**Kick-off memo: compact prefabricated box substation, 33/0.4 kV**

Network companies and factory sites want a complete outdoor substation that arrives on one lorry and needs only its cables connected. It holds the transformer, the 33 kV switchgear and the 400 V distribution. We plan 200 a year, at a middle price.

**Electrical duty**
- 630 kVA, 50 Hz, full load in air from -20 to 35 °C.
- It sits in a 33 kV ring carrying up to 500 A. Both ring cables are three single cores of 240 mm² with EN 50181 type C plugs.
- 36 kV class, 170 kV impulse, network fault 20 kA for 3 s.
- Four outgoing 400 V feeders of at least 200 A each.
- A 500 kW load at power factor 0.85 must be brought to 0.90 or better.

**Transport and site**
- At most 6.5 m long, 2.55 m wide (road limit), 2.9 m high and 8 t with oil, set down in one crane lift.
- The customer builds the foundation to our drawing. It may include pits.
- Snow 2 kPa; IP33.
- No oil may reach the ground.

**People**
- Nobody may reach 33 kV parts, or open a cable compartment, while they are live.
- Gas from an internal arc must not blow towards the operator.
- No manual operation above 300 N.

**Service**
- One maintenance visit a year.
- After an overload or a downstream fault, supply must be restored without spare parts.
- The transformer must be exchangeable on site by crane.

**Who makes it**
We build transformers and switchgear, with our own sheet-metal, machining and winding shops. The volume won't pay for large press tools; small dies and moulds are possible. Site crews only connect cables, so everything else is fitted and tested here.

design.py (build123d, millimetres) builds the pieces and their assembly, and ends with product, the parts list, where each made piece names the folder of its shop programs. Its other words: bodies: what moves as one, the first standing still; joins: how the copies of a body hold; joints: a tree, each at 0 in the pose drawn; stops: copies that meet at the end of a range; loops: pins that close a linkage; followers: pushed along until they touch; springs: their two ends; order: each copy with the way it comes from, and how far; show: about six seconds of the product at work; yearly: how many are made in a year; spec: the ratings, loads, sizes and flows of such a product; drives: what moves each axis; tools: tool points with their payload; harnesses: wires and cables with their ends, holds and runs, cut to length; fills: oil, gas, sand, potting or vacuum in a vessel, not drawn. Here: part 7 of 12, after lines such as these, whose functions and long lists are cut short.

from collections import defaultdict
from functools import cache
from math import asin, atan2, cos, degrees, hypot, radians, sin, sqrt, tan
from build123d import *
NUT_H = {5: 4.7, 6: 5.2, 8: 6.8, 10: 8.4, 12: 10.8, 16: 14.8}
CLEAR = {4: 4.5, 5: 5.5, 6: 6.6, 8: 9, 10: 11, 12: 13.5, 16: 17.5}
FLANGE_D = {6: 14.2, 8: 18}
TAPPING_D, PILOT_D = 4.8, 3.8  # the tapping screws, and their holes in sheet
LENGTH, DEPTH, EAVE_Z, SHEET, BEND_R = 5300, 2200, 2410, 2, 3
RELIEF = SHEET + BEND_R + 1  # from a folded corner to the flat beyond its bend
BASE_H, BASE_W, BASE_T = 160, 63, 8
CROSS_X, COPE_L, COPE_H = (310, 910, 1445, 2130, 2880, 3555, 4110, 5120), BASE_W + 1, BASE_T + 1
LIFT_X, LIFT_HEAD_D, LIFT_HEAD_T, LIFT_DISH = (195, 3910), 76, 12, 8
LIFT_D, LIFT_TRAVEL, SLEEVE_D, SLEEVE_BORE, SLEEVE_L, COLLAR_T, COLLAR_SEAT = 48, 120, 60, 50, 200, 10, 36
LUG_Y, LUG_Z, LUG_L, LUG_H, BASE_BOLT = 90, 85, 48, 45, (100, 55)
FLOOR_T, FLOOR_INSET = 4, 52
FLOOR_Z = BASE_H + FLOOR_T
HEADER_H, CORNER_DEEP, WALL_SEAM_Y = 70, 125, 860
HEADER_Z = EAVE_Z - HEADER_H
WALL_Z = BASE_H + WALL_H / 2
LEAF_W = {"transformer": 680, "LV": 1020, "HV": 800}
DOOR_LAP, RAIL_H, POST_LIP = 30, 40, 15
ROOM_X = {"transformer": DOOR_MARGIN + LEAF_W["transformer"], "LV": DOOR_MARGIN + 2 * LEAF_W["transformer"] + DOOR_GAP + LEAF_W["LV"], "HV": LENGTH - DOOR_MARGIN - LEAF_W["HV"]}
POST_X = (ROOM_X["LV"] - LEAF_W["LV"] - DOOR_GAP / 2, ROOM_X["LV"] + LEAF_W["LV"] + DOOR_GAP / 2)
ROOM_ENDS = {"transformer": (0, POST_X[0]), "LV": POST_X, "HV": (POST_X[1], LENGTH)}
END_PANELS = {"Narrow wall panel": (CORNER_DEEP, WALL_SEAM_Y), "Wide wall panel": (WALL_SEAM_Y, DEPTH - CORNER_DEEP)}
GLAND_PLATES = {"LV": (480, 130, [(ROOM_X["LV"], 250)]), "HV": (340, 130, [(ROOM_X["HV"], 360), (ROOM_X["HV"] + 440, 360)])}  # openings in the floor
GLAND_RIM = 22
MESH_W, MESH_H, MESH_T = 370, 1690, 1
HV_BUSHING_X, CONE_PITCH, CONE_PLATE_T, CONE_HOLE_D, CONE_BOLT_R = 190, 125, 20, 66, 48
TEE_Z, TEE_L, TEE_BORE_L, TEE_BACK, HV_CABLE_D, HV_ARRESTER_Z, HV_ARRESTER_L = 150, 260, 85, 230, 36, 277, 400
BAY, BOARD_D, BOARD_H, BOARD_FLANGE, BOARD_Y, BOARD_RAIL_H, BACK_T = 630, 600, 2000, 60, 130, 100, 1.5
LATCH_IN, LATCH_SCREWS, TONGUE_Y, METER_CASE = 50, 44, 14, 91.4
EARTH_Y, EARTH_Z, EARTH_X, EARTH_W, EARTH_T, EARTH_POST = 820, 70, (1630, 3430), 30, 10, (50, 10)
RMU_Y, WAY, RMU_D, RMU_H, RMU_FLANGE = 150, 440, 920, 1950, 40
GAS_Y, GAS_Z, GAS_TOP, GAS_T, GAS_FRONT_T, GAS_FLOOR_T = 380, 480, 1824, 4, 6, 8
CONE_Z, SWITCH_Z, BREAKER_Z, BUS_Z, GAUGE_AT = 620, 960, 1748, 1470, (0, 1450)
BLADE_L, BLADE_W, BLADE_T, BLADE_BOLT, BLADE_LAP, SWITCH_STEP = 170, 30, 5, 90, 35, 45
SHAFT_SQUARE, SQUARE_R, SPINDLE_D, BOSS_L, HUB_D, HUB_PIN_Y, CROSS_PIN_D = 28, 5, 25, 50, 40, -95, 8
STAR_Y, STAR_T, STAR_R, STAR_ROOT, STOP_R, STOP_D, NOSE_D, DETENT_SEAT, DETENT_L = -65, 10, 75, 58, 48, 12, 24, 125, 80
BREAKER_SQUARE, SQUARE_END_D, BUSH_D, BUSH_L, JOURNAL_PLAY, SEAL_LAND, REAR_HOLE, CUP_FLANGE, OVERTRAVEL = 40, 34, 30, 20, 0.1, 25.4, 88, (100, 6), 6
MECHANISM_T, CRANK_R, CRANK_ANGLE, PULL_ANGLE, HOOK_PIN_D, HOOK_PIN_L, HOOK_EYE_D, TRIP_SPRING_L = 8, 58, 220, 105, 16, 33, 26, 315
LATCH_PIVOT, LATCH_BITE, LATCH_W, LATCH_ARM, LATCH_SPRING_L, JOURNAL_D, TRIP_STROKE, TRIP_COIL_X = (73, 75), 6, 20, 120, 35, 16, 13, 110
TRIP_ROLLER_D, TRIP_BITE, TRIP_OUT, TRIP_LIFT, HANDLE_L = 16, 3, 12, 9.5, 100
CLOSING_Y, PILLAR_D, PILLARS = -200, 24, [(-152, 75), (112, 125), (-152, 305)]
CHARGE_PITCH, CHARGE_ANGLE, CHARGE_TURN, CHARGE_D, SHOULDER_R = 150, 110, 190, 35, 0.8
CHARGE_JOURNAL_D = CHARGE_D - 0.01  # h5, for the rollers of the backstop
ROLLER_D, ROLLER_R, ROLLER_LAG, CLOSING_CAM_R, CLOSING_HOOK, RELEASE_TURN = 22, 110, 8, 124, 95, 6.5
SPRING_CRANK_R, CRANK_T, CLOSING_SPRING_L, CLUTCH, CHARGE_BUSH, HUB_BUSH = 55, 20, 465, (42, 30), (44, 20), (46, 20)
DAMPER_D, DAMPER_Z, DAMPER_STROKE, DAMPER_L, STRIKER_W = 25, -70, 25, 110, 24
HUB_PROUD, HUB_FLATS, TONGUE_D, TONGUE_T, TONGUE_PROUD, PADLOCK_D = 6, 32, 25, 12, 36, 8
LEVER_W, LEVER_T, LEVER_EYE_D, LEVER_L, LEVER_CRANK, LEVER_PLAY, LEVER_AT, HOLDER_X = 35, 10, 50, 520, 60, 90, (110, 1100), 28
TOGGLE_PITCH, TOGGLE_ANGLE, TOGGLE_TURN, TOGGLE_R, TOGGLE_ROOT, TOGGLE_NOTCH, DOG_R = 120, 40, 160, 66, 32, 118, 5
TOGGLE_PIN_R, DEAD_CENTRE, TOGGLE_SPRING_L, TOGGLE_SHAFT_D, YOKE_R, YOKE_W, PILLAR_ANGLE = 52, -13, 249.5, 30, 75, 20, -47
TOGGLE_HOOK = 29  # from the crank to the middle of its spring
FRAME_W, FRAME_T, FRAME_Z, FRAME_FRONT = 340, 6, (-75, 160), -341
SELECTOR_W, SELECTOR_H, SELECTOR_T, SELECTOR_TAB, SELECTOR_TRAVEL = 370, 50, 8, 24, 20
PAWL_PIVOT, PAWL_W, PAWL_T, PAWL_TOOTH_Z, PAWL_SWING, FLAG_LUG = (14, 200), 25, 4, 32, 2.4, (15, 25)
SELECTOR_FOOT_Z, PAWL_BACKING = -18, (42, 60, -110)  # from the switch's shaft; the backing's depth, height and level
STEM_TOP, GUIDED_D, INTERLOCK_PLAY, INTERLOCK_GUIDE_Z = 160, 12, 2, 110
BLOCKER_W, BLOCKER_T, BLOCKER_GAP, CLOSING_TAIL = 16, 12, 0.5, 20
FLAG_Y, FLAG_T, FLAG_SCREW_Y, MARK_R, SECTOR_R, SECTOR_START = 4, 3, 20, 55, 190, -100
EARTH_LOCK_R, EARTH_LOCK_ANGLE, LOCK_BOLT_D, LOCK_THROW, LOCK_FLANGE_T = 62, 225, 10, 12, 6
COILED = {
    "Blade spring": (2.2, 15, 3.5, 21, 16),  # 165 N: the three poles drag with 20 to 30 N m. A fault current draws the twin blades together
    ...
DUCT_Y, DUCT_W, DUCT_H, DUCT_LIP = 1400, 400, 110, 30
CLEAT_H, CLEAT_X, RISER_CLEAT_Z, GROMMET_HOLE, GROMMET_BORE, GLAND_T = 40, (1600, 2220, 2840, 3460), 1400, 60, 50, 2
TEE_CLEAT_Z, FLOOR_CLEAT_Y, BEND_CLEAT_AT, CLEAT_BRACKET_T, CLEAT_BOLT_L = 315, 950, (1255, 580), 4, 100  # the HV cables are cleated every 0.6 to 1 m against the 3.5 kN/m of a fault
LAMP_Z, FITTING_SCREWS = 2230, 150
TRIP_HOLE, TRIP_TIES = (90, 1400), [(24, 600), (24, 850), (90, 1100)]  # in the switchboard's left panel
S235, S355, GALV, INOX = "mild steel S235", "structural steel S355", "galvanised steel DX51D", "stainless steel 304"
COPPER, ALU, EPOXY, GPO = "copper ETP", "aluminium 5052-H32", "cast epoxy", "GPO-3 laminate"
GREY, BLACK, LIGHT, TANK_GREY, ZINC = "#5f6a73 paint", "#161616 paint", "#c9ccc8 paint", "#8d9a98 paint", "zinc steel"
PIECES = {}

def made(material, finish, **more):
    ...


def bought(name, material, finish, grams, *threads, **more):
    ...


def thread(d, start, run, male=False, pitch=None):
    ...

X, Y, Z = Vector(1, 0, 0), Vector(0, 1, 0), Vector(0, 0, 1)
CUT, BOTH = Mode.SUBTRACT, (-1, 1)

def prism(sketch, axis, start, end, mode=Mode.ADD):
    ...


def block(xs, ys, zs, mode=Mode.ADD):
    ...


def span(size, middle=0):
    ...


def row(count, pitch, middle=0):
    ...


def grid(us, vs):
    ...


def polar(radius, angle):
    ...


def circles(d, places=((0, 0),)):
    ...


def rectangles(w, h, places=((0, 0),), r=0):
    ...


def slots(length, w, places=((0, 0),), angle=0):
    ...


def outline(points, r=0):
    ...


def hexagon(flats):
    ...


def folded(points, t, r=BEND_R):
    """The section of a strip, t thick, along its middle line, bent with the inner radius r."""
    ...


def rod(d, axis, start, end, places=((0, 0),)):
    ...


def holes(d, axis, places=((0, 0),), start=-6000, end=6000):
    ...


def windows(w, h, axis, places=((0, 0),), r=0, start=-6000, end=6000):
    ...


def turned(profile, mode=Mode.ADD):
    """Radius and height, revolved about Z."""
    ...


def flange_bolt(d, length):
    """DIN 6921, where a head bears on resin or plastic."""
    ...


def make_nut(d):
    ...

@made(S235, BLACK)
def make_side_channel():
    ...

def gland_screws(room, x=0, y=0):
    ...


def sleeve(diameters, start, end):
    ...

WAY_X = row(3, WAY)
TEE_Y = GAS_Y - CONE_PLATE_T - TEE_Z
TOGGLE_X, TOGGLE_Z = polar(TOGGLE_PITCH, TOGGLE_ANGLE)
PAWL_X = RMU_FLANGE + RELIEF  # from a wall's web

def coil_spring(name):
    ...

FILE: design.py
PIECES["Spindle seal"] = {"bought": "ORING 20x3"}


@cache
def make_spindle_seal():
    with BuildPart() as part:
        Torus(11.5, 1.5)
    return part.part


def hub_bar():
    with BuildPart(mode=Mode.PRIVATE) as bar:
        rod(HUB_D, Y, -GAS_Y - HUB_PROUD, -BOSS_L - 0.2)
        chamfer(bar.edges().sort_by(Axis.Y)[0], 2)
    add(bar.part)
    holes(SPINDLE_D, Y, start=HUB_PIN_Y - 18)
    holes(CROSS_PIN_D, X, [(HUB_PIN_Y, 0)])
    holes(5, Z, [(0, FLAG_SCREW_Y - GAS_Y)], start=HUB_D / 2 - 12)


def tongue(shoulder, fascia):
    """The end of a shaft that the operating lever goes on, unless a padlock hangs in it."""
    tip = fascia - TONGUE_PROUD
    prism(circles(TONGUE_D) & rectangles(TONGUE_D, TONGUE_T), Y, tip, shoulder)
    holes(PADLOCK_D, Z, [(0, tip + 10)])


@made(S355, ZINC)
def make_switch_hub():
    with BuildPart() as part:
        hub_bar()
        windows(10, HUB_D, Y, grid(span(HUB_FLATS + 10), [0]), end=FLAG_Y + FLAG_T + 1 - GAS_Y)  # flats that turn the flag
    return part.part


@made(S355, ZINC)
def make_operating_hub():
    with BuildPart() as part:
        add(make_switch_hub())
        tongue(-GAS_Y - HUB_PROUD, -GAS_Y)
    return part.part


@made(S235, ZINC)
def make_breaker_hub():
    with BuildPart() as part:
        hub_bar()
        holes(CROSS_PIN_D, Z, [(0, CLOSING_Y + ROLLER_Y)])
    return part.part


def spring_pin(length):
    with BuildPart() as pin:
        rod(CROSS_PIN_D, Z, *span(length))
        chamfer(pin.edges().filter_by(GeomType.CIRCLE), 0.5)
        holes(CROSS_PIN_D - 3, Z)  # its bore
    return pin.part


@bought("slotted spring pin ISO 8752 8 x 40", "spring steel", "blackened steel", 9)
def make_hub_pin():
    return spring_pin(HUB_D)


@bought("slotted spring pin ISO 8752 8 x 55", "spring steel", "blackened steel", 13)
def make_lever_pin():
    return spring_pin(55)


@made(S355, ZINC)
def make_operating_lever():
    """Its eye goes on a tongue from the front. Between its two dogs the tongue can run ahead, so the hand can't hold a spring back."""
    dog = (TONGUE_T / 2 + 0.2) / cos(radians(LEVER_PLAY / 2))
    wedge = Pos(0, dog) * outline([(0, 0), polar(TONGUE_D, LEVER_PLAY / 2), polar(TONGUE_D, 180 - LEVER_PLAY / 2)])
    with BuildPart() as part:
        prism(folded([(0, 0), (0, -LEVER_EYE_D), (-LEVER_CRANK, -LEVER_EYE_D - LEVER_CRANK), (-LEVER_CRANK, -LEVER_L)], LEVER_T, 13), X, *span(LEVER_W))
        rod(LEVER_EYE_D, Y, *span(LEVER_T))
        rod(LEVER_W - 10, Y, *span(LEVER_T, -LEVER_CRANK), [(0, -LEVER_L)])
        prism(circles(TONGUE_D + 0.4) - wedge - TURNED * wedge, Y, *span(LEVER_T), CUT)
    return part.part


@made(GALV, LIGHT)
def make_lever_holder():
    m = SHEET / 2
    with BuildPart() as part:
        prism(folded([(50, -m), (m, -m), (m, 200), (50, 200)], SHEET), Y, *span(50))
        windows(LEVER_W - 9, LEVER_T + 1, Z, [(HOLDER_X, 0)])
        windows(LEVER_W + 1, LEVER_T + 1, Z, [(HOLDER_X, 0)], start=RELIEF)
    return part.part


STAR = span(STAR_T, STAR_Y)
CRANK_PIN, TRIP_ROLLER = polar(CRANK_R, CRANK_ANGLE), (LATCH_PIVOT[0], TRIP_ROLLER_D / 2)


def stop_slot(radius, start, end):
    with BuildSketch() as travel:
        SlotArc(Edge.make_three_point_arc(*[polar(radius, a) for a in (start, (start + end) / 2, end)]), STOP_D + 0.2)
    return travel.sketch


def cam_disc(overtravel=0):
    rod(2 * STAR_R, Y, *STAR)
    prism(stop_slot(STOP_R, -SWITCH_STEP - overtravel, SWITCH_STEP), Y, *STAR, CUT)
    holes(HUB_D + 0.1, Y)


@made(S355, ZINC)
def make_switch_cam():
    with BuildPart() as part:
        cam_disc()
        for rest in row(3, SWITCH_STEP, 90 + SWITCH_STEP):
            prism(outline([polar(STAR_ROOT, rest), polar(STAR_R, rest - 22), polar(2 * STAR_R, rest), polar(STAR_R, rest + 22)]), Y, *STAR, CUT)
    return part.part


@made(S355, ZINC)
def make_breaker_cam():
    with BuildPart() as part:
        cam_disc(OVERTRAVEL)
        rod(20, Y, *STAR, [TRIP_ROLLER])
        holes(6, Y, [TRIP_ROLLER])  # for the roller on which the latch holds the breaker closed
        windows(2 * (STAR_R - STAR_ROOT), GUIDED_D + 4, Y, [(-STAR_R, 0)], 1)  # lets the interlock rod rise when it is open
        holes(12, Y, [CRANK_PIN])
    return part.part


def flag(off, flats=HUB_D + 1):
    """A bar shows closed, a ring open. A tab from the bore is screwed to the hub."""
    middle, level = FLAG_Y + FLAG_T / 2, (HUB_D + FLAG_T) / 2
    rod(2 * STAR_R, Y, *span(FLAG_T, middle))
    prism(circles(HUB_D + 0.2) & rectangles(flats + 0.2, 2 * HUB_D), Y, *span(FLAG_T, middle), CUT)
    windows(20, 20, Y, [(0, level - 3)])
    prism(folded([(middle, level + 7), (middle, level), (FLAG_SCREW_Y + 8, level)], FLAG_T, 4), X, *span(14))
    holes(CLEAR[5], Z, [(0, FLAG_SCREW_Y)])
    windows(5, 20, Y, [polar(MARK_R, 90)])
    holes(16, Y, [polar(MARK_R, 90 + off)])


@made(S235, "red paint")
def make_position_flag():
    with BuildPart() as part:
        flag(2 * SWITCH_STEP)
    return part.part


def sector_flag(lug):
    """Its sector holds the cable cover's tab down until the switch is at earth."""
    with BuildSketch() as sector:
        Circle(SECTOR_R)
        Rectangle(SECTOR_R, SECTOR_R, rotation=SECTOR_START, align=Align.MIN, mode=Mode.INTERSECT)
        if lug:
            Rectangle(SECTOR_R + FLAG_LUG[0], FLAG_LUG[1], rotation=SECTOR_START, align=(Align.MIN, Align.MAX))
        fillet(sector.vertices(), 1)
    prism(sector.sketch, Y, FLAG_Y, FLAG_Y + FLAG_T)
    flag(SWITCH_STEP, HUB_FLATS)
    windows(16, 16, Y, [polar(MARK_R, 90 + 2 * SWITCH_STEP)])  # earthed


@made(S235, "red paint")
def make_interlock_flag():
    with BuildPart() as part:
        sector_flag(lug=True)
        holes(LOCK_BOLT_D + 2, Y, [polar(EARTH_LOCK_R, EARTH_LOCK_ANGLE + 2 * SWITCH_STEP)])  # takes the earth lock's bolt, at earth only
    return part.part


@made(S235, "red paint")
def make_ring_flag():
    with BuildPart() as part:
        sector_flag(lug=False)
    return part.part


EARTH_LOCK = "trapped-key bolt interlock with flange, bolt 10 x 12, whose key comes out only with the bolt shot"


@bought(EARTH_LOCK, INOX, "stainless steel", 220)
def make_earth_lock():
    with BuildPart() as part:
        prism(slots(LATCH_SCREWS - 10, 28, angle=90), Y, -LOCK_FLANGE_T, 0)
        rod(26, Y, -40, 0)
        holes(LOCK_BOLT_D + 0.1, Y)
        holes(16.2, Y, start=-30, end=LOCK_THROW - 26)
        holes(CLEAR[5], Y, grid([0], span(LATCH_SCREWS)))
    return part.part

@bought(EARTH_LOCK, INOX, "stainless steel", 60)
def make_earth_lock_bolt():
    with BuildPart() as part:
        rod(LOCK_BOLT_D, Y, -42 - LOCK_THROW, SHEET + FLAG_Y - 1)
        rod(16, Y, -30, -26)
        rod(26, X, *span(3), [(-54 - LOCK_THROW, 0)])
    return part.part


@made(INOX, "stainless steel")
def make_stop_pin():
    with BuildPart() as part:
        rod(30, Y, STAR_Y + STAR_T, 0)
        rod(STOP_D, Y, STAR_Y - STAR_T, 0)
    return part.part


NOSE_Z = STAR_ROOT + NOSE_D / 2 / cos(atan2(STAR_R * cos(radians(22)) - STAR_ROOT, STAR_R * sin(radians(22))))


@made("steel C45", "blackened steel", threads=[thread(8, (0, 0, STEM_TOP), -Z * 15)])
def make_detent_plunger():
    with BuildPart() as part:
        rod(NOSE_D, Z, 0, DETENT_SEAT - NOSE_Z)
        Sphere(NOSE_D / 2)
        rod(GUIDED_D, Z, 0, STEM_TOP)
        fillet(part.edges().filter_by(GeomType.CIRCLE).group_by(SortBy.RADIUS)[0].sort_by(Axis.Z)[0], 1)
        holes(8, Z, start=STEM_TOP - 18)
    return part.part


@made("spring steel", ZINC)
def make_detent_spring():
    with BuildPart() as part:
        coil_spring("Detent spring")
    return part.part


@made(INOX, "stainless steel")
def make_detent_bracket():
    low, high, tip = DETENT_SEAT - 25, DETENT_SEAT + DETENT_L + GAS_T / 2, STAR_Y - 24
    with BuildPart() as part:
        prism(folded([(tip, low), (-GAS_T / 2, low), (-GAS_T / 2, high), (tip, high)], GAS_T, 5), X, *span(80))
        holes(NOSE_D + 0.3, Z, [(0, STAR_Y)], end=DETENT_SEAT)
        holes(GUIDED_D + 0.3, Z, [(0, STAR_Y)])
    return part.part


INTERLOCK_L = round(BREAKER_Z - SWITCH_Z - STAR_R - INTERLOCK_PLAY - NOSE_Z - STEM_TOP, 1)


@made(S235, ZINC, threads=[thread(8, (0, 0, 0), -Z * 13, True)])
def make_interlock_rod():
    """It stands on the detent of the transformer's switch, which can't lift while the breaker is closed."""
    with BuildPart() as part:
        turned([(0, -13), (3.2, -13), (4, -12.2), (4, -2.5), (3, -2.5), (3, 0), (GUIDED_D / 2, 0), (GUIDED_D / 2, INTERLOCK_L), (0, INTERLOCK_L)])
    return part.part


@made(INOX, "stainless steel")
def make_interlock_guide():
    with BuildPart() as part:
        block(span(36), (STAR_Y - 18, -MECHANISM_T), span(MECHANISM_T, INTERLOCK_GUIDE_Z))
        holes(GUIDED_D + 0.5, Z, [(0, STAR_Y)])
    return part.part


# ======== Ring main unit: the snap drive of a ring switch. y = 0 is the tank's front face
# One spring joins two cranks: the right one closes and opens, the left one earths. The lever winds a crank over dead centre; 28 degrees later
# its dog strikes a finger of the yoke, and the spring throws the blades through one step. At open each crank holds its finger against the other.
TOGGLE_REST = DEAD_CENTRE + TOGGLE_TURN / 2  # the right crank's pin, at open
TOGGLE_PILLARS = [polar(YOKE_R, a) for a in (PILLAR_ANGLE, 180 - PILLAR_ANGLE)]
FRAME_BACK = STAR[0] - 0.5


@made(S355, ZINC)
def make_switch_yoke():
    with BuildPart() as part:
        with BuildSketch() as yoke:
            Circle(34)
            for closed in (TOGGLE_ANGLE + SWITCH_STEP / 2, 180 - TOGGLE_ANGLE + 1.5 * SWITCH_STEP):
                add(slots(YOKE_R, YOKE_W, [polar(YOKE_R / 2, closed)], closed))
        prism(yoke.sketch, Y, *STAR)
        holes(HUB_D + 0.1, Y)
    return part.part


@made(INOX, "stainless steel")
def make_toggle_pillar():
    """It carries the frame, and stops the yoke at closed or at earth."""
    with BuildPart() as part:
        rod(30, Y, FRAME_BACK, 0)
        holes(10, Y, end=FRAME_BACK + 26)
    return part.part


@made(S355, ZINC)
def make_toggle_frame():
    (low, top), back, front, middle = FRAME_Z, FRAME_BACK - FRAME_T / 2, FRAME_FRONT + FRAME_T / 2, (FRAME_BACK + FRAME_FRONT) / 2
    shafts = grid(span(2 * TOGGLE_X), [TOGGLE_Z])
    with BuildPart() as part:
        prism(folded([(back, low), (back, top), (front, top), (front, -HUB_D)], FRAME_T, 8), X, *span(FRAME_W))
        holes(HUB_D + 0.3, Y)
        holes(SPINDLE_D, Y, shafts)
        holes(TOGGLE_SHAFT_D, Y, shafts, end=middle)
        holes(CLEAR[10], Y, TOGGLE_PILLARS)
        for shaft, centre in zip(shafts, (180 - DEAD_CENTRE, DEAD_CENTRE)):
            prism(Pos(*shaft) * stop_slot(TOGGLE_PIN_R, *span(TOGGLE_TURN, centre)), Y, middle, 0, CUT)
    return part.part


@made(S355, "blackened steel")
def make_toggle_shaft():
    with BuildPart() as part:
        rod(SPINDLE_D - JOURNAL_PLAY, Y, FRAME_FRONT, STAR[1])
        rod(TOGGLE_SHAFT_D - JOURNAL_PLAY, Y, FRAME_FRONT, FRAME_BACK - FRAME_T - 0.2)
        tongue(FRAME_FRONT, -GAS_Y)
    return part.part


@made(S355, "blackened steel")
def make_toggle_crank():
    """As the right one stands at open; the left one is the same plate turned over."""
    with BuildPart() as part:
        with BuildSketch() as notch:
            Polygon((0, 0), *[polar(2 * TOGGLE_R, a) for a in row(3, TOGGLE_NOTCH / 2, TOGGLE_ANGLE + 180 + TOGGLE_TURN / 2)], align=None)
            offset(amount=YOKE_W / 2)
        with BuildSketch() as crank:
            Circle(TOGGLE_R)
            add(notch.sketch, mode=CUT)
            fillet([v for v in crank.vertices() if abs(Vector(v).length - TOGGLE_R) < 0.01], DOG_R)
            Circle(TOGGLE_ROOT)
        prism(crank.sketch, Y, *span(STAR_T))
        holes(SPINDLE_D, Y)
        holes(STOP_D + 0.1, Y, [polar(TOGGLE_PIN_R, TOGGLE_REST)])
    return part.part


@made(S355, "blackened steel")
def make_toggle_pin():
    """The spring hangs behind its head; its other end runs in the frame's slot, which stops the crank."""
    head = STAR[1] + TOGGLE_HOOK + 5
    with BuildPart() as part:
        rod(STOP_D, Y, FRAME_BACK - FRAME_T - 2, STAR[1])
        rod(HOOK_PIN_D, Y, STAR[1], head)
        rod(22, Y, head, head + 4)
    return part.part


@made("spring steel", ZINC)
def make_toggle_spring():
    with BuildPart() as part:
        hooked_spring("Toggle spring")
    return part.part


@made(S235, ZINC)
def make_selector_slide():
    """Its keyholes free one shaft and lock the other. It slides only while both tongues lie level, that is at open.
    With the cable cover off, the pawl stands across the square end of its foot."""
    heel, foot = PAWL_X + PAWL_T + 1 - (WAY + RMU_FLANGE) / 2 - SELECTOR_TRAVEL, SELECTOR_FOOT_Z - TOGGLE_Z
    (left, right), level, tip = span(SELECTOR_W, -SELECTOR_TRAVEL / 2), FRAME_FRONT - 0.3 - SELECTOR_T / 2, -GAS_Y - SELECTOR_TAB
    reach = SELECTOR_TRAVEL + TONGUE_D / 2 + 0.05
    with BuildPart() as part:
        prism(folded([(left, tip), (left, level), (right, level), (right, tip)], SELECTOR_T, 10), Z, *span(SELECTOR_H))
        windows(2 * SELECTOR_W, SELECTOR_H, Y, grid([0], span(SELECTOR_H + SELECTOR_TAB)), end=0.3 - GAS_Y)  # two tabs pass the fascia
        (low, top), (outer, inner) = span(SELECTOR_TAB, foot), span(30, heel + 55)
        prism(outline([(heel, low), (inner, low), (inner, 0), (outer, 0), (outer, top), (heel, top)]), Y, *span(SELECTOR_T, level))
        for x, way in ((TOGGLE_X, -1), (-TOGGLE_X - SELECTOR_TRAVEL, 1)):
            holes(TONGUE_D + 0.5, Y, [(x, 0)])
            windows(reach, TONGUE_T + 0.4, Y, [(x + way * reach / 2, 0)])
    return part.part


# ======== Ring main unit: what trips the breaker. z runs down from the breaker's shaft
PULL_WAY = Vector(polar(1, PULL_ANGLE))
HOOK_REACH, CLOSING_REACH = ((HOOK_PIN_D + COILED[spring][0]) / 2 for spring in ("Trip spring", "Closing spring"))
SPRING_POST = tuple(Vector(CRANK_PIN) + PULL_WAY * (TRIP_SPRING_L - 2 * HOOK_REACH))[:2]
TRIP_Z, LATCH_TAIL = LATCH_PIVOT[1] + LATCH_ARM, span(LATCH_W, LATCH_PIVOT[0])
LATCH_SEAT, LATCH_END = LATCH_TAIL[0] - LATCH_SPRING_L, TRIP_Z + 15


@made(INOX, "stainless steel")
def make_mechanism_plate():
    with BuildPart() as part:
        prism(rectangles(300, 270, [(-20, 190)], 10), Y, -MECHANISM_T, 0)
    return part.part


def hook_pin():
    """The eye of the trip spring hangs behind its head."""
    end = STAR[0] - HOOK_PIN_L
    rod(HOOK_PIN_D, Y, end, STAR[0])
    rod(22, Y, end - 4, end)


@made(S355, ZINC)
def make_crank_pin():
    with BuildPart() as part:
        hook_pin()
        rod(11.9, Y, *STAR)
    return part.part


@made(INOX, "stainless steel")
def make_spring_post():
    with BuildPart() as part:
        hook_pin()
        rod(30, Y, STAR[0], -MECHANISM_T)
    return part.part


def hooked_spring(name):
    wire, *_, fitted = COILED[name]
    coil_spring(name)
    holes(HOOK_EYE_D, Y, [(0, z) for z in span(fitted - wire - HOOK_EYE_D, fitted / 2)])


@made("spring steel", ZINC)
def make_trip_spring():
    with BuildPart() as part:
        hooked_spring("Trip spring")
    return part.part


def hook_latch(reach, tip, clear, ramp, longer=0):
    """Its hook lies so far from the pivot, on the line of the pull."""
    x, z = LATCH_PIVOT
    hook = z - reach
    with BuildSketch() as lever:
        Polygon((tip, hook), (tip, hook - 8), (clear, hook - ramp), (clear + LATCH_W, hook - ramp), (clear + LATCH_W, z), (clear, z), (clear, hook))
        add(circles(2 * (clear + LATCH_W - x) + 2, [LATCH_PIVOT]))
        add(rectangles(LATCH_W, LATCH_ARM + longer, [(x, LATCH_END - (LATCH_ARM - longer) / 2)]))
        add(rectangles(12, 8, [(LATCH_TAIL[0], TRIP_Z)]))  # holds the spring's end
        fillet(lever.vertices(), 0.6)
    prism(lever.sketch, Y, *STAR)
    holes(JOURNAL_D, Y, [LATCH_PIVOT])


@made("steel C45", "blackened steel")
def make_trip_latch():
    with BuildPart() as part:
        hook_latch(LATCH_PIVOT[1], TRIP_ROLLER[0] - TRIP_BITE, TRIP_ROLLER[0] + TRIP_ROLLER_D / 2 + 3, 36)
    return part.part


def cam_follower(d, wide, stud):
    turned([(0, 0), (d / 2 - 2.5, 0), (d / 2 - 2.5, 1), (d / 2 - 0.5, 1), (d / 2, 1.5), (d / 2, wide + 0.5), (d / 2 - 0.5, wide + 1), (0, wide + 1)])
    rod(stud, Z, -STAR_T, 0)
    prism(hexagon(stud / 2), Z, wide - 3, wide + 1, CUT)


@bought("cam follower 16 x 11 on needles, stud M6 x 10", "bearing steel 100Cr6", "stainless steel", 18, thread(6, (0, 0, 0), -Z * STAR_T, True))
def make_trip_roller():
    """It bears on the latch with 740 N and rolls off it: 3.5 N m let it go, 35 N at the handle or 29 N at the coil."""
    with BuildPart() as part:
        cam_follower(TRIP_ROLLER_D, 11, 6)
    return part.part


def latch_boss(foot):
    rod(36, Y, STAR[1] + 0.2, foot)
    holes(JOURNAL_D, Y)


@made(INOX, "stainless steel")
def make_trip_boss():
    with BuildPart() as part:
        latch_boss(TRIP_OUT - MECHANISM_T)
    return part.part


@made(INOX, "stainless steel")
def make_latch_boss():
    with BuildPart() as part:
        latch_boss(-MECHANISM_T)
    return part.part


def latch_shaft(fascia):
    rod(JOURNAL_D - 0.06, Y, STAR[0], -MECHANISM_T - 2)
    rod(20, Y, fascia + 0.5, STAR[0])
    rod(10, Y, fascia - 22, fascia + 0.5)  # knurled for the knob


@made(S235, "blackened steel")
def make_trip_shaft():
    with BuildPart() as part:
        latch_shaft(TRIP_OUT - GAS_Y)
    return part.part


@bought("lever handle 100, press-on, for a knurled 10 mm shaft", "PA6-GF30", "red plastic", 40)
def make_trip_knob():
    with BuildPart() as part:
        rod(24, Y, -26, 0)
        prism(slots(HANDLE_L, 16, [(0, -HANDLE_L / 2)], 90), Y, -26, -14)
        holes(9.95, Y, start=-19)
    return part.part


@made("spring steel", ZINC)
def make_latch_spring():
    with BuildPart() as part:
        coil_spring("Latch spring")
    return part.part


@made(INOX, "stainless steel")
def make_trip_bracket():
    near, far, back, tip = LATCH_SEAT - GAS_T / 2, TRIP_COIL_X + GAS_T / 2, TRIP_OUT - MECHANISM_T - GAS_T / 2, STAR_Y - 20
    with BuildPart() as part:
        prism(folded([(near, tip), (near, back), (far, back), (far, tip)], GAS_T, 5), Z, *span(64, TRIP_Z))
        holes(6, X, [(STAR_Y, TRIP_Z)])
        holes(CLEAR[16], X, [(STAR_Y, TRIP_Z)], start=TRIP_COIL_X)
    return part.part


TRIP_COIL, COIL_NOSE = "push solenoid 24 V, 40 N in a pulse, stroke 13, nose M16", 21


@bought(TRIP_COIL, S235, ZINC, 1100, thread(16, (0, 0, 0), Z * COIL_NOSE, True))
def make_trip_coil():
    with BuildPart() as part:
        rod(60, Z, -80, 0)
        rod(16, Z, 0, COIL_NOSE)
        holes(24.2, Z, start=-70, end=TRIP_STROKE - 30)
        holes(8.1, Z, start=-70)
    return part.part


@bought(TRIP_COIL, S235, "stainless steel", 160)
def make_trip_plunger():
    tip = TRIP_COIL_X + GAS_T - LATCH_TAIL[1]
    with BuildPart() as part:
        rod(24, Z, -70, -30)
        rod(8, Z, -30, tip)
        fillet(part.edges().sort_by(Axis.Z)[-1], 3)
    return part.part


# ======== Ring main unit: what closes the breaker. y = 0 is the back of the closing plate
# The lever turns the charging shaft until its spring stands 10 degrees past centre and the cam rests on the closing latch.
# Let go, the cam's roller sweeps the closing lever through its quarter turn and 4 degrees more, in which the trip latch drops in;
# then it runs off the lever's tip, which leaves the breaker free to trip.
CHARGE_AT = polar(CHARGE_PITCH, CHARGE_ANGLE)
RELEASE_AT = (CHARGE_AT[0] + CLOSING_CAM_R - STAR_R, CHARGE_AT[1] + CLOSING_HOOK - LATCH_PIVOT[1])
RELEASE_PIVOT = (RELEASE_AT[0] + LATCH_PIVOT[0], RELEASE_AT[1] + LATCH_PIVOT[1])
FASCIA_Y, ROLLER_Y, CRANK_Y, BOSS_END = -GAS_Y - CLOSING_Y, STAR[0] - 1 - CRANK_T / 2, (0.2, CRANK_T + 0.2), STAR[1] + 0.2
CLOSING_POST_Z = SPRING_CRANK_R + CLOSING_SPRING_L - 2 * CLOSING_REACH  # from the charging shaft
BLOCKER_X = round(RELEASE_AT[0] + LATCH_TAIL[0] - 1 - BLOCKER_W / 2)
BLOCKER_Z = round(RELEASE_AT[1] + LATCH_END + CLOSING_TAIL + BLOCKER_GAP + BLOCKER_T / 2, 1)
FINGER_ANGLE, FINGER_L, DAMPER_X = CHARGE_ANGLE + 43, 107, -STRIKER_W / 2 - 4


@made(S355, ZINC)
def make_closing_plate():
    end = round(CHARGE_AT[1] + CLOSING_POST_Z) + 34
    with BuildPart() as part:
        prism(outline([(-170, -105), (40, -105), (130, 20), (130, 385), (0, end), (-100, end), (-170, 325)], 15), Y, -MECHANISM_T, 0)
        holes(CLEAR[10], Y, PILLARS)
        holes(HUB_BUSH[0] + 0.1, Y)
        holes(CHARGE_D + 2, Y, [CHARGE_AT])
        holes(22, Y, [LATCH_PIVOT])
        windows(BLOCKER_W + 0.6, 4 * BLOCKER_T, Y, [(BLOCKER_X, BLOCKER_Z - (STAR_R - STAR_ROOT) / 2)], 4)
    return part.part


@made(INOX, "stainless steel")
def make_mechanism_pillar():
    with BuildPart() as part:
        rod(PILLAR_D, Y, CLOSING_Y, -MECHANISM_T)
        holes(10, Y, end=CLOSING_Y + 26)
    return part.part


def bush(bore, size, start):
    rod(size[0], Y, start, start + size[1])
    holes(bore, Y)


@bought("sintered bronze bush ISO 2795 40 x 46 x 20", "sintered bronze", "bronze", 55)
def make_hub_bush():
    with BuildPart() as part:
        bush(HUB_D + 0.08, HUB_BUSH, -(HUB_BUSH[1] + MECHANISM_T) / 2)
    return part.part


@made(S355, ZINC)
def make_charging_boss():
    with BuildPart() as part:
        rod(60, Y, BOSS_END, -MECHANISM_T)
        holes(CLUTCH[0] - 0.03, Y)
        holes(CHARGE_BUSH[0] - 0.04, Y, end=BOSS_END + CHARGE_BUSH[1])
    return part.part


@bought("drawn cup roller clutch with bearings 35 x 42 x 30, 121 N m", "bearing steel 100Cr6", "stainless steel", 58)
def make_backstop():
    """It lets the shaft turn one way only, so that a half-charged spring can't throw the lever back."""
    with BuildPart() as part:
        bush(CHARGE_D, CLUTCH, -MECHANISM_T - CLUTCH[1])
    return part.part


@bought("sintered bronze bush 35 x 44 x 20", "sintered bronze", "bronze", 75)
def make_charging_bush():
    with BuildPart() as part:
        bush(CHARGE_D + 0.07, CHARGE_BUSH, BOSS_END)  # bore E7 before it is pressed in
        chamfer(part.edges().filter_by(GeomType.CIRCLE), SHOULDER_R)
    return part.part


@made("case-hardening steel 16MnCr5", "blackened steel")
def make_charging_shaft():
    tip = FASCIA_Y - HUB_PROUD
    with BuildPart() as part:
        rod(HUB_D, Y, tip, STAR[1])
        rod(CHARGE_JOURNAL_D, Y, STAR[1], CRANK_Y[1])
        fillet(part.edges().filter_by(GeomType.CIRCLE).group_by(SortBy.RADIUS)[0].sort_by(Axis.Y)[0], SHOULDER_R)
        chamfer([part.edges().sort_by(Axis.Y)[end] for end in (0, -1)], 2)
        tongue(tip, FASCIA_Y)
        holes(CROSS_PIN_D, X, [(sum(CRANK_Y) / 2, 0)])
        with Locations(Pos(0, tip + 3, 13) * Rot(-90, 0, 0)):  # this drilled spot is uppermost when the spring is charged
            Cylinder(3, 3, align=(Align.CENTER, Align.CENTER, Align.MAX), mode=CUT)
            Cone(3, 0, 1.8, align=(Align.CENTER, Align.CENTER, Align.MIN), mode=CUT)
    return part.part


@made("case-hardening steel 16MnCr5", "blackened steel")
def make_closing_cam():
    """Its nose lies along x, as it rests on the latch."""
    nose = CLOSING_CAM_R
    with BuildPart() as part:
        rod(64, Y, *STAR)
        prism(outline([(0, -31), (nose - 20, 0), (nose, 0), (nose - 4, 30), (0, 31)], 1), Y, *STAR)
        holes(HUB_D + 0.1, Y)
        holes(10, Y, [polar(ROLLER_R, ROLLER_LAG)])
    return part.part


@bought("cam follower 22 x 12 on needles, stud M10 x 10", "bearing steel 100Cr6", "stainless steel", 38, thread(10, (0, 0, 0), -Z * STAR_T, True))
def make_closing_roller():
    with BuildPart() as part:
        cam_follower(ROLLER_D, 12, 10)
    return part.part


@made(S355, ZINC)
def make_spring_crank():
    with BuildPart() as part:
        rod(60, Y, *CRANK_Y)
        prism(slots(SPRING_CRANK_R, 36, [(0, SPRING_CRANK_R / 2)], 90), Y, *CRANK_Y)
        holes(CHARGE_D + 0.1, Y)
        holes(12, Y, [(0, SPRING_CRANK_R)])
        holes(CROSS_PIN_D, X, [(sum(CRANK_Y) / 2, 0)])
    return part.part


@made(S355, ZINC)
def make_closing_post():
    with BuildPart() as part:
        hook_pin()
        rod(30, Y, STAR[0], STAR[0] + CRANK_Y[1])
    return part.part


@made("spring steel", ZINC)
def make_closing_spring():
    with BuildPart() as part:
        hooked_spring("Closing spring")
    return part.part


@made("steel C45", "blackened steel")
def make_closing_lever():
    """The roller runs along its finger; its tail strikes the damper as the breaker opens."""
    face = ROLLER_D / 2
    with BuildPart() as part:
        with BuildSketch() as lever:
            Circle(28)
            add(Rot(0, 0, FINGER_ANGLE) * outline([(-15, face), (FINGER_L, face), (FINGER_L, face + 12), (5, face + 20), (-15, face + 12)]))
            add(rectangles(90, STRIKER_W, [(45, 0)]))
            fillet(lever.vertices(), 2)
        prism(lever.sketch, Y, *span(CRANK_T, ROLLER_Y))
        holes(HUB_D + 0.1, Y)
        holes(CROSS_PIN_D, Z, [(0, ROLLER_Y)])
    return part.part


@made("steel C45", "blackened steel")
def make_closing_latch():
    with BuildPart() as part:
        hook_latch(CLOSING_HOOK, STAR_R - LATCH_BITE, STAR_R + 3, 18, CLOSING_TAIL)
    return part.part


@made(S355, ZINC)
def make_latch_blocker():
    """It is set on the interlock rod and reaches through the closing plate. With the transformer's switch between two positions
    it stands beside the closing latch's tail, so that the spring can't be let go; and a lifted latch keeps the switch from moving."""
    with BuildPart() as part:
        prism(folded([(0, 0), (BLOCKER_X, -BLOCKER_X), (BLOCKER_X, CLOSING_Y - STAR_T)], BLOCKER_W, 10), Z, *span(BLOCKER_T))
        prism(rectangles(GUIDED_D + 18, GUIDED_D + 18, r=3), Z, *span(BLOCKER_T))
        holes(GUIDED_D + 0.1, Z)
        holes(6, X, end=0)
    return part.part


@made(S235, "blackened steel")
def make_closing_shaft():
    with BuildPart() as part:
        latch_shaft(FASCIA_Y)
    return part.part


@made(S355, ZINC)
def make_latch_fork():
    """One prong seats the spring, on a spigot that stops the lifted latch; the other stops it at rest."""
    left, right, tip = LATCH_SEAT - STAR_T, LATCH_TAIL[1] + STAR_T, STAR_Y - 14
    with BuildPart() as part:
        block((left, right), (tip, -MECHANISM_T), span(STAR_T, TRIP_Z))
        windows(right - left - 2 * STAR_T, 90, Z, [((left + right) / 2, tip)], 5)
        block((left, LATCH_SEAT + 15), span(7, STAR_Y), span(STAR_T, TRIP_Z))
    return part.part


@bought("lever handle 100, green, press-on, for a knurled 10 mm shaft", "PA6-GF30", "green plastic", 40)
def make_closing_knob():
    return make_trip_knob()


@made(S355, ZINC)
def make_damper_block():
    with BuildPart() as part:
        block((-30, -10), (ROLLER_Y - DAMPER_D, -MECHANISM_T), span(2 * DAMPER_D))
        fillet(part.edges().filter_by(Axis.X).group_by(Axis.Y)[0], 10)
        holes(DAMPER_D, X, [(ROLLER_Y, 0)])
    return part.part


DAMPER = "hydraulic shock absorber M25 x 1.5, stroke 25, 130 J"


@bought(DAMPER, "steel C45", "blackened steel", 220, thread(DAMPER_D, (0, 0, 0), -Z * DAMPER_L, True))
def make_damper_body():
    with BuildPart() as part:
        rod(DAMPER_D, Z, -DAMPER_L, 0)
        holes(16.1, Z, start=-25 - DAMPER_STROKE, end=-15)
        holes(8.1, Z, start=-20)
    return part.part


@bought(DAMPER, "steel C45", "stainless steel", 35)
def make_damper_rod():
    with BuildPart() as part:
        rod(8, Z, -20, DAMPER_STROKE + 3)
        fillet(part.edges().sort_by(Axis.Z)[-1], 3)
        rod(16, Z, -25, -15)
    return part.part


# ======== Cable ways, earthing and room fittings
CABLE_YS, CABLE_Z = row(3, CONE_PITCH, DUCT_Y), FLOOR_Z + CLEAT_H
DUCT_SCREWS = grid(span(1400, ROOM_X["LV"]), span(DUCT_W + DUCT_LIP, DUCT_Y))
CLEAT_BOLTS = grid(CLEAT_X, span(CONE_PITCH, DUCT_Y))
RISER_CLEAT_X, RISER_CLEAT_BOLTS = POST_X[0] - SHEET / 2 - CLEAT_H, grid(span(CONE_PITCH, DEPTH / 2), [RISER_CLEAT_Z])
LINK_X = ROOM_X["HV"] + WAY_X[0]
FLOOR_CLEAT_BOLTS = grid(span(CONE_PITCH, LINK_X), [FLOOR_CLEAT_Y])
FLOOR_CLEATS = [*[Pos(x, DUCT_Y, CABLE_Z) for x in CLEAT_X], Pos(LINK_X, FLOOR_CLEAT_Y, CABLE_Z) * Rot(0, 0, 90)]
BEND_CLEAT = Pos(BEND_CLEAT_AT[0], DUCT_Y, BEND_CLEAT_AT[1]) * Rot(0, 90, 0)
TEE_CLEAT_AT = Plane((LINK_X, RMU_Y + TEE_Y, FLOOR_Z + TEE_CLEAT_Z), x_dir=Z, z_dir=-Y).location
EARTH_POST_X = [x + BASE_W / 2 for x in CROSS_X[3:5]]
EARTH_TAP_X = (EARTH_X[0] + 25, EARTH_X[1] - 300, EARTH_X[1] - 25, EARTH_X[0] + 430)  # tank, neutral, ring main unit, switchboard
FAN_EARTH_X, SPARE_EARTH_X = ROOM_X["LV"] - 710, row(6, 60, ROOM_X["LV"])  # spare: the outgoing cables, and the conductor from the electrode
GATE_HOLE = (BOARD_Y + TRIP_HOLE[0], FLOOR_Z + TRIP_HOLE[1])
GLAND_HOLES = {"LV": row(4, 110), "HV": row(3, CONE_PITCH)}


def fitting_holes(*places):
    holes(PILOT_D, X, [(u, z) for y, z in places for u in span(FITTING_SCREWS, y)])


def gland_plate(room):
    w, d, _ = GLAND_PLATES[room]
    prism(rectangles(w + 2 * GLAND_RIM, d + 2 * GLAND_RIM, r=5), Z, 0, GLAND_T)
    holes(CLEAR[6], Z, gland_screws(room))
    prism(slots(2 * GLAND_HOLES[room][-1], GROMMET_HOLE), Z, 0, GLAND_T, CUT)


@made(ALU, "aluminium")
def make_lv_gland_plate():
    with BuildPart() as part:
        gland_plate("LV")
    return part.part


@made(ALU, "aluminium")
def make_hv_gland_plate():
    with BuildPart() as part:
        gland_plate("HV")
    return part.part


def long_grommet(entries, membrane):
    for wider, start, end in ((6, -4, 0), (0, 0, SHEET), (10, SHEET, SHEET + 4)):
        prism(slots(2 * entries[-1], GROMMET_HOLE + wider), Z, start, end)
    holes(GROMMET_BORE, Z, grid(entries, [0]), end=SHEET + 4 - membrane)


@bought("membrane grommet for a slot 390 x 60, four entries, pierced on site", "rubber CR", "black rubber", 260)
def make_lv_entry_grommet():
    with BuildPart() as part:
        long_grommet(GLAND_HOLES["LV"], 2)
    return part.part


@bought("membrane grommet for a slot 310 x 60, three entries, pierced on site", "rubber CR", "black rubber", 210)
def make_hv_entry_grommet():
    with BuildPart() as part:
        long_grommet(GLAND_HOLES["HV"], 2)
    return part.part


@bought("open grommet for a slot 310 x 60, three entries", "rubber CR", "black rubber", 190)
def make_partition_grommet():
    with BuildPart() as part:
        long_grommet(GLAND_HOLES["HV"], 0)
    return part.part


@bought("open grommet for a hole of 60", "rubber EPDM", "black rubber", 18)
def make_cable_grommet():
    bore, seat, lip = GROMMET_BORE / 2, GROMMET_HOLE / 2, GROMMET_HOLE / 2 + 3
    with BuildPart() as part:
        turned([(bore, -4), (seat, -4), (lip, 0), (seat, 0), (seat, SHEET), (lip + 2, SHEET), (lip + 2, SHEET + 4), (bore, SHEET + 4)])
    return part.part


@made("PA6 cast", "black plastic")
def make_cable_cleat():
    with BuildPart() as part:
        block(span(50), span(2 * CONE_PITCH + 80), (0, CLEAT_H))
        holes(HV_CABLE_D, X, grid(row(3, CONE_PITCH), [0]))
        holes(CLEAR[8], Z, grid([0], span(CONE_PITCH)))
    return part.part


@made(S235, LIGHT)
def make_cleat_bracket():
    """It stands off the partition, and holds the HV cables where they have turned upward."""
    face, wall, side = CLEAT_H + CLEAT_BRACKET_T / 2, POST_X[0] - SHEET / 2 - BEND_CLEAT_AT[0], CONE_PITCH
    with BuildPart() as part:
        prism(folded([(-side, wall), (-side, face), (side, face), (side, wall)], CLEAT_BRACKET_T, 5), X, *span(80))
        holes(CLEAR[8], Z, grid([0], span(CONE_PITCH)))
    return part.part


@bought("flange bolt M8 x 100", INOX, "stainless steel", 44, thread(8, (0, 0, 0), -Z * CLEAT_BOLT_L, True))
def make_cleat_bolt():
    with BuildPart() as part:
        flange_bolt(8, CLEAT_BOLT_L)
    return part.part


@bought("flange nut M8", INOX, "stainless steel", 7, thread(8, (0, 0, 0), Z * (NUT_H[8] + 1.2)))
def make_flange_nut():
    with BuildPart() as part:
        sleeve((8, FLANGE_D[8]), 0, 1.2)
        with Locations((0, 0, 1.2)):
            add(make_nut(8))
    return part.part


@made(GALV, "#d8b416 paint")
def make_cable_duct():
    m, edge = SHEET / 2, (DUCT_W - SHEET) / 2
    half = [(DUCT_W / 2 + DUCT_LIP, m), (edge, m), (edge, DUCT_H - m)]
    with BuildPart() as part:
        prism(folded(half + [(-y, z) for y, z in reversed(half)], SHEET), X, POST_X[0] + 10, POST_X[1] - 10)
        holes(CLEAR[6], Z, [(x, y - DUCT_Y) for x, y in DUCT_SCREWS])
    return part.part


@made(COPPER, "copper")
def make_earth_bar():
    with BuildPart() as part:
        block(EARTH_X, (-EARTH_T, 0), span(EARTH_W))
        holes(CLEAR[12], Y, grid(EARTH_POST_X, [0]))
        holes(10, Y, grid((*EARTH_TAP_X, FAN_EARTH_X, *SPARE_EARTH_X), [0]))
    return part.part


@made(INOX, "stainless steel")
def make_earth_post():
    """Bare, and welded through the floor to a cross channel."""
    with BuildPart() as part:
        block(span(EARTH_POST[0]), (0, EARTH_POST[1]), (-FLOOR_T, EARTH_Z + EARTH_W / 2))
        holes(12, Y, [(0, EARTH_Z)])
    return part.part


def wall_foot():
    prism(slots(FITTING_SCREWS, 20), X, 0, 3)
    holes(CLEAR[5], X, grid(span(FITTING_SCREWS), [0]))


@bought("bulkhead LED lamp 230 V 10 W with switch", "PC V0", "white plastic", 320)
def make_room_lamp():
    with BuildPart() as part:
        prism(slots(40, 90), X, 0, 60)
        fillet(part.edges().group_by(Axis.X)[-1], 25)
        wall_foot()
    return part.part


@bought("room thermostat 230 V 10 A, closes at 40 C, with terminal box", "PC V0", "#c9ccc8 plastic", 220)
def make_thermostat():
    with BuildPart() as part:
        prism(rectangles(120, 80, r=6), X, 0, 50)
        rod(36, X, 50, 60, [(25, 0)])
        wall_foot()
    return part.part


@bought("anti-condensation heater 230 V 150 W, touch-safe, class II, with thermostat and thermal fuse", "aluminium 6063-T6", "aluminium", 600)
def make_room_heater():
    with BuildPart() as part:
        block((0, 50), span(110), span(160))
        windows(80, 7, Z, grid([50], row(8, 13)))
        wall_foot()
    return part.part


# ======== Where every copy stands, what carries and holds it, and the way it comes in
PLACES, BODIES = defaultdict(list), defaultdict(list, house=[])
JOINS, JOINTS, STOPS, LOOPS, FOLLOWERS, SPRINGS, DRIVES, HARNESSES = [], [], [], [], [], [], [], []
HOME, TURNED, FLIPPED, OVER = Location(), Rot(0, 0, 180), Rot(0, 180, 0), Rot(180, 0, 0)


def facing(point, axis):
    """A place whose z points along an axis."""
    return Plane(origin=point, x_dir=Y if abs(axis.X) > 0.9 else X, z_dir=axis).location

class Stage:
    """A sub-assembly: its place in the product, the body that carries it, and its steps."""

    def __init__(self, name, at=HOME, body=None, steps=None):
        self.name, self.at, self.body, self.steps = name, at, body, [] if steps is None else steps

    def within(self, at=HOME, body=None):
        return Stage(self.name, self.at * at, body or self.body, self.steps)

    def point(self, *xyz):
        return [round(v, 3) for v in (self.at * Pos(*xyz)).position]

    def way(self, vector):
        return [round(v, 5) for v in (self.at * Pos(vector)).position - self.at.position]

    def step(self, names, moves, **more):
        if len(moves) == 1:
            more.update({"from": self.way(moves[0].normalized()), "travel": round(moves[0].length)})
        elif moves:
            more["path"] = [self.way(move) for move in moves]
        self.steps.append({"put": list(names), **more})

    def copy(self, piece, place=HOME, body=None, **joins):
        PLACES[piece].append(self.at * place)
        name = f"{piece}-{len(PLACES[piece])}"
        if body or self.body:
            BODIES[body or self.body].append(name)
        for how, others in joins.items():
            JOINS.extend([name, other, how] for other in ([others] if isinstance(others, str) else others))
        return name

    def put(self, piece, place=HOME, *moves, **joins):
        name = self.copy(piece, place, **joins)
        self.step([name], moves)
        return name

    def put_all(self, piece, places, *moves, **joins):
        names = [self.copy(piece, place, **joins) for place in places]
        self.step(names, moves)
        return names

    def take(self, group, *moves, **more):
        self.steps.append({"group": group.name, "steps": group.steps})
        self.step(["@" + group.name], moves, **more)

    def fasten(self, piece, points, axis, travel, *then):
        return self.put_all(piece, [facing(p, axis) for p in points], axis * travel, *then)

    def bolts(self, d, length, points, axis, *then):
        PIECES[f"Bolt M{d}x{length}"] = {"bought": f"ISO4017 M{d}x{length}"}
        return self.fasten(f"Bolt M{d}x{length}", points, axis, length + 2, *then)

    def screws(self, d, length, points, axis, *then):
        PIECES[f"Screw M{d}x{length}"] = {"bought": f"ISO7045 M{d}x{length}"}
        return self.fasten(f"Screw M{d}x{length}", points, axis, length + 2, *then)

    def tapping_screws(self, length, points, axis, *then):
        PIECES[f"Tapping screw {TAPPING_D}x{length}"] = {"bought": f"TAPPING {TAPPING_D}x{length}"}
        return self.fasten(f"Tapping screw {TAPPING_D}x{length}", points, axis, length + 2, *then)

    def nuts(self, d, points, axis, *then, travel=None):
        PIECES[f"Nut M{d}"] = {"bought": f"ISO4032 M{d}"}
        return self.fasten(f"Nut M{d}", points, axis, travel or 2 * d + 2, *then)

    def lock_nuts(self, d, points, axis, *then, travel=18):
        PIECES[f"Lock nut M{d}"] = {"bought": f"ISO7040 M{d}"}
        return self.fasten(f"Lock nut M{d}", points, axis, travel, *then)

    def through(self, d, length, points, axis, grip):
        """Bolts with their nuts."""
        self.bolts(d, length, points, axis)
        self.nuts(d, [Vector(p) - axis * grip for p in points], -axis)

    def joint(self, name, kind, on, at, axis, limits=None, **more):
        """The joint of the body of the same name."""
        JOINTS.append({"name": name, "type": kind, "on": on, "moves": name, "at": self.point(*at), "axis": self.way(axis), **({"range": list(limits)} if limits else {}), **more})


def stop(joint, at, *between):
    STOPS.append({"joint": joint, "at": at, "between": list(between)})


station, CRANE = Stage("station"), Z * 2600
HALF_TURN = Pos(LENGTH, DEPTH, 0) * TURNED  # takes the front to the rear, and the left end to the right
ENDS = (station, station.within(HALF_TURN))
ROOM_NAME = {"transformer": "Transformer", "LV": "LV", "HV": "HV"}
SIDES = ["Side channel-1", "Side channel-2"]


def weld_base():
    middle = BASE_H / 2
    station.put("Side channel", Pos(0, 0, middle))
    crosses = station.put_all("Cross channel", [Pos(x, 0, middle) for x in CROSS_X], Y * 100, weld=SIDES[0])
    station.put("Side channel", Pos(0, DEPTH, middle) * OVER, Y * 100, weld=crosses)
    for end, sides in zip(ENDS, (SIDES, SIDES[::-1])):
        beam = end.put("End channel", Pos(0, 0, middle), -X * 100, weld=SIDES)
        end.put("Channel cap", Pos(0, 0, middle), -Y * 30, weld=[beam, sides[0]])
        end.put("Channel cap", Pos(0, DEPTH - BASE_T, middle), Y * 30, weld=[beam, sides[1]])
        end.put("Earth lug", Pos(0, LUG_Y, LUG_Z), -X * 30, weld=beam)
    for k, (x, side) in enumerate(grid(LIFT_X, (0, 1)), 1):
        seat, name = station.within(facing((x, side * DEPTH, middle), -Y if side else Y)), f"lifting pin {k}"
        sleeve = seat.put("Lifting sleeve", HOME, -Z * (SLEEVE_L + 10), weld=SIDES[side])
        seat.put("Sleeve web", Pos(0, 0, BASE_W - BASE_T), Z * SLEEVE_L, weld=[sleeve, SIDES[side]])
        moving, end = seat.within(body=name), SLEEVE_L + LIFT_TRAVEL
        pin = moving.put("Lifting pin", HOME, -Z * (end + 10))
        collar = moving.put("Lifting collar", Pos(0, 0, end), Z * 20, weld=pin)
        seat.joint(name, "slide", "house", (0, 0, 0), -Z, (0, LIFT_TRAVEL))
        stop(name, 0, pin, sleeve)
        stop(name, LIFT_TRAVEL, collar, sleeve)
    station.bolts(12, 25, [(BASE_BOLT[0], 0, BASE_BOLT[1])], -Y)
    for x, cross in zip(EARTH_POST_X, crosses[3:]):  # the welded base joins the earth bar to the lugs outside
        station.put("Earth post", Pos(x, EARTH_Y, FLOOR_Z), Z * 30, weld=cross)
    for room, (left, right) in ROOM_ENDS.items():
        under = [cross for cross, x in zip(crosses, CROSS_X) if left - BASE_W < x < right]
        station.put(f"{ROOM_NAME[room]} floor", Pos(0, 0, BASE_H), Z * 150, weld=SIDES + under)


def weld_frame():
    under = {0: "End channel-1", LENGTH: "End channel-2"}
    front = [station.put(piece, Pos(x, 0, WALL_Z), Z * 50, weld=under.get(x, SIDES[0])) for piece, x in zip(("Left corner post", "Door post", "Door post", "Right corner post"), (0, *POST_X, LENGTH))]
    rear = [station.put(piece, Pos(x, DEPTH, WALL_Z) * (TURNED if x else OVER), Z * 50, weld=under.get(x, SIDES[1])) for piece, x in zip(("Blind corner post", "Left rear post", "Right rear post", "Blind corner post"), (0, *POST_X, LENGTH))]
    for k, piece in enumerate(("Transformer partition", "HV partition")):
        wall = station.put(piece, Pos(POST_X[k], 0, 0), Z * EAVE_Z, weld=[front[k + 1], rear[k + 1], "LV floor-1"])
        station.put("Stiffener", Pos(POST_X[k] + SHEET / 2, DEPTH / 2, WALL_Z) * Rot(0, 0, -90), X * 30, weld=wall)
    headers = []
    for k, (room, x) in enumerate(ROOM_X.items()):
        for posts, side, place, turn in ((front, SIDES[0], Pos(0, 0, 0), HOME), (rear, SIDES[1], Pos(0, DEPTH, 0), OVER)):
            jambs = posts[k:k + 2]
            headers.append(station.put(f"{ROOM_NAME[room]} header", place * Pos(0, 0, HEADER_Z + HEADER_H / 2) * turn, Z * 100, weld=jambs))
            if posts is front or room == "LV":
                doorway = station.within(place * Pos(x, 0, 0) * (HOME if posts is front else TURNED))
                doorway.put(f"{ROOM_NAME[room]} door rail", Pos(0, 0, BASE_H), -Y * 80, weld=[side, *jambs])
                doorway.put(f"{ROOM_NAME[room]} door rail", Pos(0, 0, HEADER_Z) * FLIPPED, -Y * 80, weld=[headers[-1], *jambs])
            else:
                last = jambs[0]
                for u, far in zip(span(LEAF_W[room] - DOOR_LAP, x), ([], jambs[1:])):
                    last = station.put("Rear wall panel" if k else "Louvred wall panel", Pos(u, DEPTH, WALL_Z) * TURNED, Y * 80, weld=[side, headers[-1], last, *far])
                    if not k:
                        station.put("Louvre mesh", Pos(u, DEPTH - SHEET - MESH_T, WALL_Z), -Y * 100, CRANE, weld=last)
    station.put("Roof cleat", Pos(0, DEPTH, EAVE_Z), Y * 50, weld=headers[1::2])
    for end, k, near in zip(ENDS, (0, -1), (headers[:2], headers[-2:])):
        corners = (rear[k], front[k]) if k else (front[k], rear[k])
        beams = [end.put("End header", Pos(0, 0, HEADER_Z + HEADER_H / 2), -X * 80, weld=[*corners, *near]), f"End channel-{1 - k}"]
        for (piece, ends), corner in zip(END_PANELS.items(), corners):
            beams.append(end.put(piece, Pos(0, sum(ends) / 2, WALL_Z) * Rot(0, 0, -90), -X * 80, weld=[corner, *beams]))
